**Kick-off memo: flow-control stopcock for extraction manifolds**

Laboratories that run solid-phase extraction draw samples through cartridges standing on a vacuum manifold. They need to start, throttle and stop each cartridge separately. We will make a small, reusable one-way stopcock valve for one manifold position, at 20,000 a year.

**Interfaces**
- The outlet pushes into a Luer socket in the manifold's lid. It is a male Luer cone to ISO 594: tip 3.925 to 3.990 mm, 6% taper, at least 7.5 mm long.
- The inlet is a female Luer socket: mouth 4.270 to 4.315 mm, 6% taper, at least 7.5 mm deep. It must also take locking collars to ISO 594-2.
- The lid's sockets stand 30 mm apart both ways. Seen from above, each valve must stay within 28 x 28 mm, whatever the position of its handle.
- Cartridges are up to 16 mm across and must clear the handle.

**Use**
- One short finger stroke goes from shut to fully open. A glance must show which it is, and a part-open setting must stay put.
- The force at the handle's end is 12 N at most, even if the valve has been washed free of any lubricant.
- The handle's end must survive 40 N against either end of travel.
- The clear bore when open is at least 1.5 mm.
- Service is vacuum, at room temperature. The valve must pass a 2.5 bar water test without leaking, open and shut.
- It passes near-neutral water samples, methanol, acetonitrile, acetone, ethyl acetate, hexane and dichloromethane. The analyses are for organic residues.
- Users must be able to make up normal wear without new parts.

**Shop**

We are a laboratory-fittings maker with a general machine shop, presses, moulding and finishing. Outside suppliers offer castings, forgings, seals, springs, heat treatment, glasswork and standard hardware.

---

Heights are measured from the flow axis, along the plug's axis, with the lever's side as the top. In service the flow axis stands upright and the plug lies level.

## What the manifold asks of the valve

The Luer ends are fixed. The open questions are the shut-off, the handle and the room between neighbours. Vacuum loads the valve with less than 1 bar, so the water test governs; I design for 3.1 bar. For the handle I take 50 N at its end, a quarter above the brief.

## Shutting off without a soft seal

**1. A metal taper plug with a cross port.** Two alternatives lose:
- A screw-down valve with the smallest allowed bore, 1.5 mm, needs a lift of a quarter of that, 0.375 mm. To do this in a quarter turn its thread needs a 1.5 mm lead. Its shut position also wanders as the seat wears, so the handle stops telling the truth, and the stem needs a seal.
- A parallel plug with O-rings needs one rubber for every solvent listed. Acetone swells FKM, and hexane swells EPDM. Perfluoroelastomer rings would resist them all, but would be new parts to fit when worn.

A lapped cone seals between the ports and against the air in one contact.

**2. Port and cone.** Passage and port are 2 mm. At the flow axis the cone is 5.8 mm across, which leaves 2.5 mm of solid cone, measured round the surface, between port and passage when shut. The port starts to open after about 50 degrees, so the last 40 degrees set the drip rate.

**3. Taper 1:10 on the diameter.** The half-angle's slope is 0.05, so a pull of 5.5 N presses the cone with 5.5 / 0.05 = 110 N. Over about 143 mm² of seat that is 0.77 MPa, against 0.31 MPa of test pressure. A 1:5 taper would need twice the spring. A 1:20 taper would sink twice as far for the same wear.

**4. The cone overruns its seat.** The seat ends 3.6 mm below the flow axis in a 5.7 mm undercut, and the cone runs on to 4 mm. Wear therefore leaves no ledge in the seat to hold the plug up.

## Keeping the cone loaded as it wears

**5. A spring under an adjustable nut.** A plain nut would lose its pull with the first wear. The stainless spring has 0.43 mm wire, is 4.2 mm outside and has two active coils. Its rate is 72,000 x 0.43⁴ / (8 x 3.77³ x 2) = 2.9 N/mm. It is 4.6 mm long free and 2.7 mm fitted, which gives 5.5 N.

**6. A keyed washer between spring and body.** With a loose washer, drag could pass 5.5 x 0.15 x 1.9 = 1.6 N mm through the spring to the nut. Thread friction resists with only about 5.5 x 0.15 x 1.15 = 0.9 N mm, so without thread-locker the nut would creep. Two flats on the plug's stem make the washer turn with the plug.

**7. A built-in limit to tightening.** The nut's neck enters a 0.4 mm well in the washer and touches its floor with the spring at 2.3 mm and 6.7 N, before the coils close at about 2.15 mm. The M2.5 x 0.35 thread leaves the nut 1.0 mm of upward travel at full engagement: 0.4 for this and 0.5 for wear.

## One plate for handle and stops

**8. An L-shaped lever.** A separate stop pin would be another piece, with another hole in a small body. Instead the lever's leg runs down beside the plug into a quarter recess in the body. The two recess walls stand 0.75 mm off the plug's axis, half the plate's thickness. The lever therefore stops square across the flow when shut and along it when open.

**9. Reach 15.8 mm.** With a dry cone (friction 0.45) the torque is 110 x 0.45 x 2.93 = 145 N mm, plus 8 for the washer. That is 9.7 N at the end. With the nut run right up, the spring is compressed by 2.3 mm instead of 1.9 mm and it is 11.7 N, so a reach below about 15.4 mm would break the 12 N limit. The 28 mm plan limit would allow 21.8 mm beside the 6.2 mm leg.

**10. Blade 10.1 mm above the flow axis.** When open, the blade passes the inlet's face by 2.6 mm and lies beside the cartridge. A 16 mm cartridge clears it by 2.1 mm.

**11. Hard 301 stainless, 1.5 mm.** At the open stop, 50 N becomes 50 x 15.8 / 4.2 = 188 N on the leg. Its 2.6 x 1.5 mm section has a modulus of 0.975 mm³, so bending is 188 x 3.9 / 0.975 = 750 MPa. Brass would yield; full-hard strip yields at about 950 MPa. The lever's heel goes down through the whole head, which keeps the leg's free length to 4.4 mm.

## A body from square bar

**12. Brass C360, drawn 10 mm square.** The washer bears on a face left as drawn, and only the recess is milled into the opposite one. Round bar for the same block would have to be about 14 mm and need its flats cut. Stainless on stainless tends to gall in a lapped taper, and hexane and dichloromethane swell a polypropylene moulding. An 8 mm bar would leave the leg only 0.4 mm of wall to meet at the shut stop, and the leg's rolled edge takes half of that.

**13. Luer ends.** The male cone is 3.95 mm at the tip and 9.7 mm long to its collar. The socket is 4.3 mm at the mouth and 8 mm deep. Both stay within limits with up to 10 µm of plating a side. The flange is 7.75 mm across, and flats 5.6 mm apart leave two lugs for a locking collar.

## Making 20,000 a year

- **Body:** saw, turn both ends, drill the passage, then bore the seat across it. Mill the recess and lug flats, lap the seat, and plate with the seat masked. The recess's inside corner falls within the seat, so the cutter's radius leaves nothing for the leg to foul.
- **Plug:** turn and thread from brass bar, with a 0.9 mm thread relief. Mill the slot and flats, drill the port and lap the cone.
- **Lever:** blank in one stroke from strip. All outline corners are rounded.
- **Washer and nut:** turn both from the same 7 mm brass rod, drawn with a straight knurl. Broach the washer's flats; tap the nut right through.
- **Bought in:** bar, knurled rod, strip, tin-silver solder, solvent-resistant grease and pliable thread-locker. The spring is wound to our sizes.

Body, plug, lever, washer and nut get nickel under a flash of chrome.

## Putting it together

1. Press the lever to the bottom of the plug's slot. The lowest 1.2 mm is 0.06 mm tight and holds it central. Soft-solder it, which ties the slot's cheeks and leaves both metals hard. Plate the pair.
2. Bed the plug into its own body with fine paste, wash and grease. The two stay together.
3. Lower the plug in, with the leg in the recess.
4. From below, add the washer and spring.
5. Put thread-locker on the tail, run the nut lightly up to the washer, then ease it by 0.4 mm, a little over one turn.
6. Turn from stop to stop and test with water.

## Against the brief

| Target | Verdict |
|---|---|
| 20,000 a year | Suits bar work and one small blanking die; capacity not costed |
| Male Luer | Met: 3.95 mm, 6%, over 7.5 mm of cone |
| Female Luer | Met: 4.3 mm, 6%, over 7.5 mm of taper |
| Locking collars | To be tested with a gauge; clearance at the lug flats is small |
| 28 x 28 mm in plan | Met: 23.8 x about 22 mm, lever swinging |
| 16 mm cartridge | Met: 2.1 mm clear, 1.6 mm with the plug fully worn |
| One short stroke, state visible | Met: 90 degrees between solid stops |
| Setting stays put | Met: greased friction is about 32 N mm; the lever's own weight gives under 0.5 |
| 12 N at the handle | 9.7 N dry as set, 11.7 N with the nut right up; friction is estimated, so to be tested |
| 40 N against the stops | To be tested |
| Bore 1.5 mm | Met as made: 2 mm. Once the plug has sunk 0.5 mm, port and passage overlap by only 1.5 mm, right at the limit, with no room for errors in the heights of port, leg and recess. The port must be drilled larger before release |
| 2.5 bar water | To be tested, at 3.1 bar; air leakage under vacuum too |
| Samples and solvents | To be tested, also for residue from the grease; the valve can run dry |
| Wear made up without new parts | Not shown yet: the plug can sink 0.5 mm, and the nut restores the load, but that is only 0.025 mm of wear off the radius; how many strokes it lasts must be tested |

Trade-offs and open points:
- The shut stop has only about 0.75 mm² of contact. At 50 N that is 180 N, or 240 MPa, close to what drawn brass bears. This stays open: if the wall dents in the test, leg and recess must go deeper.
- The spring load is low, to keep a dry lever light. After 0.5 mm of wear it falls to 4.1 N, and a greased lever moves at about 1.6 N until the nut is tightened.
- Forcing the nut beyond the washer binds the plug. Users adjust this nut, so the valve still needs an instruction to ease it back as in assembly step 5.
- The seat is bare brass, so the valve is unsuitable for acids or trace-metal work.

design.py (build123d, millimetres) builds the pieces and their assembly, and ends with product, the parts list, where each made piece names the folder of its shop programs. Its other words: bodies: what moves as one, the first standing still; joins: how the copies of a body hold; joints: a tree, each at 0 in the pose drawn; holds_by: the pair that keeps a setting, or hand, or load; stops: copies that meet at the end of a range; springs: their two ends; order: each copy with the way it comes from, and how far; show: about six seconds of the product at work; stands: false if it is held, hung or bolted down; mounted: what a wall, door or bench holds; comes_out: pulls right out; part_of: the larger machine; yearly: how many are made in a year; spec: the ratings, loads, sizes and flows of such a product.

FILE: design.py
"""One-way Luer stopcock, chrome-plated, in brass with a stainless lever: a taper plug, drawn into its seat by a spring."""
from math import radians, tan

from build123d import *


# Body, plug and lever share an origin where the flow axis (x) crosses the plug's axis (z).

# Body
bar, bar_r = 10, 0.4  # drawn square bar
top = bar / 2
inlet_x, outlet_x = -13.2, 17
block_x, shoulder_d, block_bevel = 4.75, 9.7, 40  # both ends of the block are alike
blank_d = 14  # clears the bar's corners
bevel_x = block_x - (blank_d - shoulder_d) / 2 * tan(radians(block_bevel))
collar_x, collar_d = 7.3, 6.8
barrel_d = 5.5
edge_r, root_r = 0.3, 0.25
lug_d, lug_flats = 7.75, 5.6  # Luer lock lugs, which run in an ISO 594-2 collar's thread
lip_h, lug_front, lug_land, lug_back = 0.5, 0.4, 0.2, 0.3
rim_x = inlet_x + lip_h + lug_front
barrel_x = rim_x + lug_land + lug_back
luer_taper = 0.06
male_d = 3.95  # male Luer, ISO 594-1, at the tip
male_root_d = male_d + luer_taper * (outlet_x - collar_x)
female_d, female_depth = 4.3, 8  # female Luer, ISO 594-1
female_end_d = female_d - luer_taper * female_depth
bore_d = 2  # passage and port
drill_point = tan(radians(90 - 118 / 2))
socket_x = inlet_x + female_depth
passage_x = socket_x + (female_end_d - bore_d) / 2 * drill_point
seat_d, seat_taper = 6.3, 0.1  # at the top face
seat_end, undercut_d, undercut_run = -3.6, 5.7, 0.5  # the cone ends in an undercut, so that it wears no ledge in the seat
recess_z = 3.6  # floor of the quarter recess, whose two walls stop the lever

# Washer (origin on its thrust face) and nut (origin on its underside). The nut sets the spring's load; the keyed washer keeps the body's drag off it.
knurl_d, knurl_teeth, knurl_depth, knurl_w = 7, 42, 0.15, 0.3  # drawn rod with a straight knurl
ring_h = 0.9
key_play = 0.03  # a side
well_d, well_h = 6, 0.4  # in the washer: seats the spring, and takes the nut's neck as the nut is tightened
nut_h, neck_d, neck_h = 3.8, 5.8, 0.5
nut_chamfer, edge_break = 0.7, 0.15
pocket_d, nut_floor = 4.4, 1.5  # the spring's room in the nut, which is tapped through
lead_d, lead_angle = 2.7, 120  # countersink of the nut's thread
axis_h = nut_h + ring_h + top

# Spring: 5.5 N as fitted. The nut meets the washer before the coils close.
wire_d, spring_d, spring_coils, spring_free = 0.43, 4.2, 2, 4.6
spring_h = nut_h + well_h - nut_floor

# Plug
head_d, head_top = 7, 14.1
groove_z, groove_r, groove_d, lip_r = 7.9, 0.8, 4.9, 0.2
cone_top, head_z = groove_z - groove_r, groove_z + groove_r
cone_end, cone_break = -4, 0.1  # past the seat's end, and 1 clear of the washer
key_d, key_flats, key_end = 3.2, 2.5, -6.3  # two flats drive the washer
thread_d, pitch, relief_d, relief_w = 2.5, 0.35, 2.05, 0.9  # M2.5 x 0.35
tail_end, tail_chamfer = -axis_h, 0.2

# Lever. Its heel fills the slot through the whole head, which keeps the stop leg's free length short.
lever_t, blade_h, blade_y = 1.5, 4, 15.8
leg_in, leg_out, leg_z = 3.6, 6.2, 4.1
tip_r, corner_r, roll_r = 1.7, 0.75, 0.2
heel_y, slot_z = 3.4, 8.5  # the heel ends flush with the head
slot_w = lever_t + 0.1  # room for the solder, whose fillet is left off
pinch_w, pinch_h = lever_t - 0.06, 1.2  # the slot's bottom is a press fit, which holds the lever central for soldering
blade_z = head_top - blade_h


def cone_d(z):
    """Diameter of seat and plug at height z."""
    return seat_d + seat_taper * (z - top)


# Half sections as (along the axis, radius, corner radius).
socket = [(inlet_x, female_d / 2, root_r), (socket_x, female_end_d / 2, 0), (passage_x, bore_d / 2, 0)]
flange = [(inlet_x, barrel_d / 2, root_r), (inlet_x + lip_h, barrel_d / 2, 0), (rim_x, lug_d / 2, 0), (rim_x + lug_land, lug_d / 2, 0)]
barrel = [(barrel_x, barrel_d / 2, 0), (-collar_x, barrel_d / 2, root_r), (-collar_x, collar_d / 2, edge_r),
          (-block_x, collar_d / 2, root_r), (-block_x, shoulder_d / 2, 0), (-bevel_x, blank_d / 2, 0)]
outlet = [(outlet_x, bore_d / 2, 0), (outlet_x, male_d / 2, edge_r), (collar_x, male_root_d / 2, root_r), (collar_x, collar_d / 2, root_r),
          (block_x, collar_d / 2, root_r), (block_x, shoulder_d / 2, 0), (bevel_x, blank_d / 2, 0)]
seat = [(top, seat_d / 2, 0), (seat_end, cone_d(seat_end) / 2, 0), (seat_end - undercut_run, undercut_d / 2, 0), (-top, undercut_d / 2, 0)]
tail = [(tail_end, thread_d / 2 - tail_chamfer, 0), (tail_end + tail_chamfer, thread_d / 2, 0), (key_end, thread_d / 2, 0),
        (key_end + (key_d - thread_d) / 2, key_d / 2, 0), (cone_end, key_d / 2, 0)]
cone = [(cone_end, cone_d(cone_end) / 2, cone_break), (groove_z, cone_d(groove_z) / 2, 0)]
head = [(head_z, groove_d / 2 + groove_r, 0), (head_z, head_d / 2, lip_r), (head_top, head_d / 2, edge_r)]
# The lever's blank as (y, z, corner radius).
lever_outline = [(-leg_out, head_top, corner_r), (-leg_out, leg_z, corner_r), (-leg_in, leg_z, corner_r), (-leg_in, slot_z, corner_r),
                 (heel_y, slot_z, corner_r), (heel_y, blade_z, corner_r), (blade_y, blade_z, tip_r), (blade_y, head_top, tip_r)]


def rounded_face(corners):
    """The face inside an outline with rounded corners."""
    with BuildLine() as line:
        FilletPolyline([c[:2] for c in corners], radius=[c[2] for c in corners], close=True)
    return Face(line.wire())


def knurl_grooves():
    """The vee grooves of the straight knurl, seen along the axis."""
    with BuildSketch() as sketch:
        with PolarLocations(knurl_d / 2, knurl_teeth):
            Polygon((-knurl_depth, 0), (knurl_depth, -knurl_w), (knurl_depth, knurl_w), align=None)
    return sketch.sketch


def make_body():
    with BuildPart() as body:
        # Turned ends and passage
        with BuildSketch():
            add(rounded_face(socket[::-1] + flange + barrel + outlet[::-1]))
        revolve(axis=Axis.X)
        # Faces of the square bar
        with BuildSketch(Plane.YZ.offset(inlet_x)):
            RectangleRounded(bar, bar, bar_r)
        extrude(amount=outlet_x - inlet_x, mode=Mode.INTERSECT)
        # Lug flats
        with BuildSketch(Plane.YZ.offset(inlet_x)):
            Rectangle(bar, bar)
            Rectangle(lug_flats, bar, mode=Mode.SUBTRACT)
        extrude(amount=barrel_x - inlet_x, mode=Mode.SUBTRACT)
        # Stop recess
        with Locations((-lever_t / 2, lever_t / 2, recess_z)):
            Box(bar, bar, bar, align=(Align.MIN, Align.MAX, Align.MIN), mode=Mode.SUBTRACT)
        # Seat and its undercut
        with BuildSketch(Plane.ZX):
            add(rounded_face([(top, 0, 0), *seat, (-top, 0, 0)]))
        revolve(axis=Axis.Z, mode=Mode.SUBTRACT)
    return body.part


def make_plug():
    with BuildPart() as plug:
        # Tail, thread relief, cone, groove and head
        with BuildSketch(Plane.ZX) as section:
            add(rounded_face([(tail_end, 0, 0), *tail, *cone, *head, (head_top, 0, 0)]))
            with Locations((groove_z, groove_d / 2 + groove_r)):
                Circle(groove_r, mode=Mode.SUBTRACT)
            fillet(section.vertices().sort_by_distance((cone_top, cone_d(cone_top) / 2))[0], lip_r)
            with Locations((key_end, relief_d / 2)):
                Rectangle(relief_w, thread_d, align=(Align.MAX, Align.MIN), mode=Mode.SUBTRACT)
        revolve(axis=Axis.Z)
        # Port, parallel to the lever
        Cylinder(bore_d / 2, head_d, rotation=(90, 0, 0), mode=Mode.SUBTRACT)
        # Slot for the lever, narrower at its bottom
        for width, floor in ((slot_w, slot_z + pinch_h), (pinch_w, slot_z)):
            with BuildSketch(Plane.XY.offset(head_top)):
                Rectangle(width, 2 * head_d)
            extrude(amount=floor - head_top, mode=Mode.SUBTRACT)
        # Flats for the washer
        with BuildSketch(Plane.XY.offset(key_end)):
            Rectangle(head_d, head_d)
            Rectangle(key_flats, head_d, mode=Mode.SUBTRACT)
        extrude(amount=cone_end - key_end, mode=Mode.SUBTRACT)
    return plug.part


def make_lever():
    with BuildPart() as lever:
        with BuildSketch(Plane.YZ):
            add(rounded_face(lever_outline))
        extrude(amount=lever_t / 2, both=True)
        # The die rolls the edges of one face
        fillet(lever.faces().sort_by(Axis.X)[0].edges(), roll_r)
    return lever.part


def make_washer():
    with BuildPart() as washer:
        with BuildSketch():
            Circle(knurl_d / 2)
        extrude(amount=-ring_h)
        chamfer(washer.edges().sort_by(Axis.Z)[0], edge_break)
        extrude(knurl_grooves(), -ring_h, mode=Mode.SUBTRACT)
        # Well
        with BuildSketch(Plane.XY.offset(-ring_h)):
            Circle(well_d / 2)
        extrude(amount=well_h, mode=Mode.SUBTRACT)
        # Hole with two flats
        with BuildSketch():
            Circle(key_d / 2 + key_play)
            Rectangle(key_flats + 2 * key_play, knurl_d, mode=Mode.INTERSECT)
        extrude(amount=-ring_h, mode=Mode.SUBTRACT)
    return washer.part


def make_nut():
    with BuildPart() as nut:
        with BuildSketch():
            Circle(knurl_d / 2)
        extrude(amount=nut_h - neck_h)
        chamfer(nut.edges().sort_by(Axis.Z)[0], nut_chamfer)
        chamfer(nut.edges().sort_by(Axis.Z)[-1], edge_break)
        extrude(knurl_grooves(), nut_h, mode=Mode.SUBTRACT)
        # Neck, spring pocket and thread
        with BuildSketch(Plane.XY.offset(nut_h)):
            Circle(neck_d / 2)
        extrude(amount=-neck_h)
        with Locations((0, 0, nut_h)):
            Hole(pocket_d / 2, nut_h - nut_floor)
        with Locations((0, 0, nut_floor)):
            CounterSinkHole(thread_d / 2, lead_d / 2, counter_sink_angle=lead_angle)
    return nut.part


def make_spring():
    with BuildPart() as spring:
        with BuildSketch():
            Circle(spring_d / 2)
            Circle(spring_d / 2 - wire_d, mode=Mode.SUBTRACT)
        extrude(amount=spring_h)
    return spring.part


if __name__ == "__main__":
    assembly = Compound(children=[
        Location((0, 0, axis_h)) * make_body(),  # Body-1
        Location((0, 0, axis_h)) * make_plug(),  # Plug-1
        Location((0, 0, axis_h)) * make_lever(),  # Lever-1
        Location((0, 0, axis_h - top)) * make_washer(),  # Washer-1
        Location((0, 0, nut_floor)) * make_spring(),  # Spring-1
        Location((0, 0, 0)) * make_nut(),  # Nut-1
    ])

product = {
    "name": "One-way Luer stopcock",
    "yearly": 20000,
    "pieces": {
        "Body": {"folder": "body", "material": "brass C360", "finish": "chrome"},
        "Plug": {"folder": "plug", "material": "brass C360", "finish": "chrome",
                 "threads": [{"male": True, "d": thread_d, "pitch": pitch, "from": [0, 0, tail_end], "to": [0, 0, key_end - relief_w]}]},
        "Lever": {"folder": "lever", "material": "stainless spring steel 301", "finish": "chrome"},  # hard strip, for the stop leg
        "Washer": {"folder": "washer", "material": "brass C360", "finish": "chrome"},
        "Spring": {"folder": "spring", "material": "stainless spring steel 301", "finish": "stainless steel"},
        "Nut": {"folder": "nut", "material": "brass C360", "finish": "chrome",
                "threads": [{"male": False, "d": thread_d, "pitch": pitch, "from": [0, 0, 0], "to": [0, 0, nut_floor]}]},
    },
    "bodies": {"body": ["Body-1"], "plug": ["Plug-1", "Lever-1"], "washer": ["Washer-1"], "nut": ["Nut-1", "Spring-1"]},
    "joins": [["Lever-1", "Plug-1", "solder"]],  # tin-silver soft solder, which leaves both pieces hard and ties the slot's cheeks
    "joints": [{"name": "valve", "type": "hinge", "on": "body", "moves": "plug", "at": [0, 0, axis_h], "axis": [0, 0, 1], "range": [0, 90],
                "holds_by": ["Plug-1", "Body-1"]},
               # The washer slides on the flats, and the spring presses it on the body
               {"name": "float", "type": "slide", "on": "plug", "moves": "washer", "at": [0, 0, axis_h - top], "axis": [0, 0, -1], "range": [0, well_h]},
               # The spring's load on the thread keeps the nut set
               {"name": "tension", "type": "screw", "on": "plug", "moves": "nut", "at": [0, 0, 0], "axis": [0, 0, 1], "pitch": pitch,
                "range": [-360 * nut_floor / pitch, 360 * well_h / pitch], "comes_out": True, "holds_by": ["Nut-1", "Plug-1"]}],
    "stops": [*[{"joint": "valve", "at": angle, "between": ["Lever-1", "Body-1"]} for angle in (0, 90)],
              {"joint": "float", "at": 0, "between": ["Washer-1", "Body-1"]}, {"joint": "float", "at": well_h, "between": ["Washer-1", "Nut-1"]}],
    "springs": [{"copy": "Spring-1", "from": ["nut", [0, 0, nut_floor]], "to": ["washer", [0, 0, nut_floor + spring_h]]}],
    "order": [
        {"group": "plug", "steps": [{"put": ["Plug-1"]}, {"put": ["Lever-1"], "from": [0, 0, 1], "travel": 12}]},  # pressed home, then soldered
        {"put": ["Body-1"]},
        {"put": ["@plug"], "from": [0, 0, 1], "travel": 18},  # bedded in with fine paste, washed and greased
        {"put": ["Washer-1"], "from": [0, 0, -1], "travel": 8},
        {"put": ["Spring-1"], "from": [0, 0, -1], "travel": 8},
        {"put": ["Nut-1"], "from": [0, 0, -1], "travel": 8},  # on pliable thread-locker; run up to the washer, then eased a good turn
    ],
    "show": [{"move": {"valve": 90}, "seconds": 2}, {"move": {"valve": 60}, "seconds": 1.5},
             {"move": {"valve": 90}, "seconds": 1}, {"move": {"valve": 0}, "seconds": 1.5}],
    "stands": False,
    "mounted": ["Body-1"],  # wedged by its male cone in the manifold's lid, outlet down
    "part_of": "vacuum manifold for solid-phase extraction",
    "spec": {
        "size": [outlet_x - inlet_x, blade_y + leg_out, axis_h + head_top],
        "grams": 15,
        # Water at 3.1 bar is the test; in use it passes samples and solvents under vacuum
        "flows": [{"of": "water", "bar": 3.1, "in": [inlet_x + 1, 0, axis_h], "out": [outlet_x - 1, 0, axis_h],
                   "open": {"valve": 90}, "shut": {"valve": 0}, "bore": bore_d}],
        "work": [{"drive": "valve", "by": "finger", "out": "valve", "travel": 90}],
        "loads": [{"in": "Body-1", "bar": 3.1}, {"joint": "valve", "newtons": 50}],
    },
}
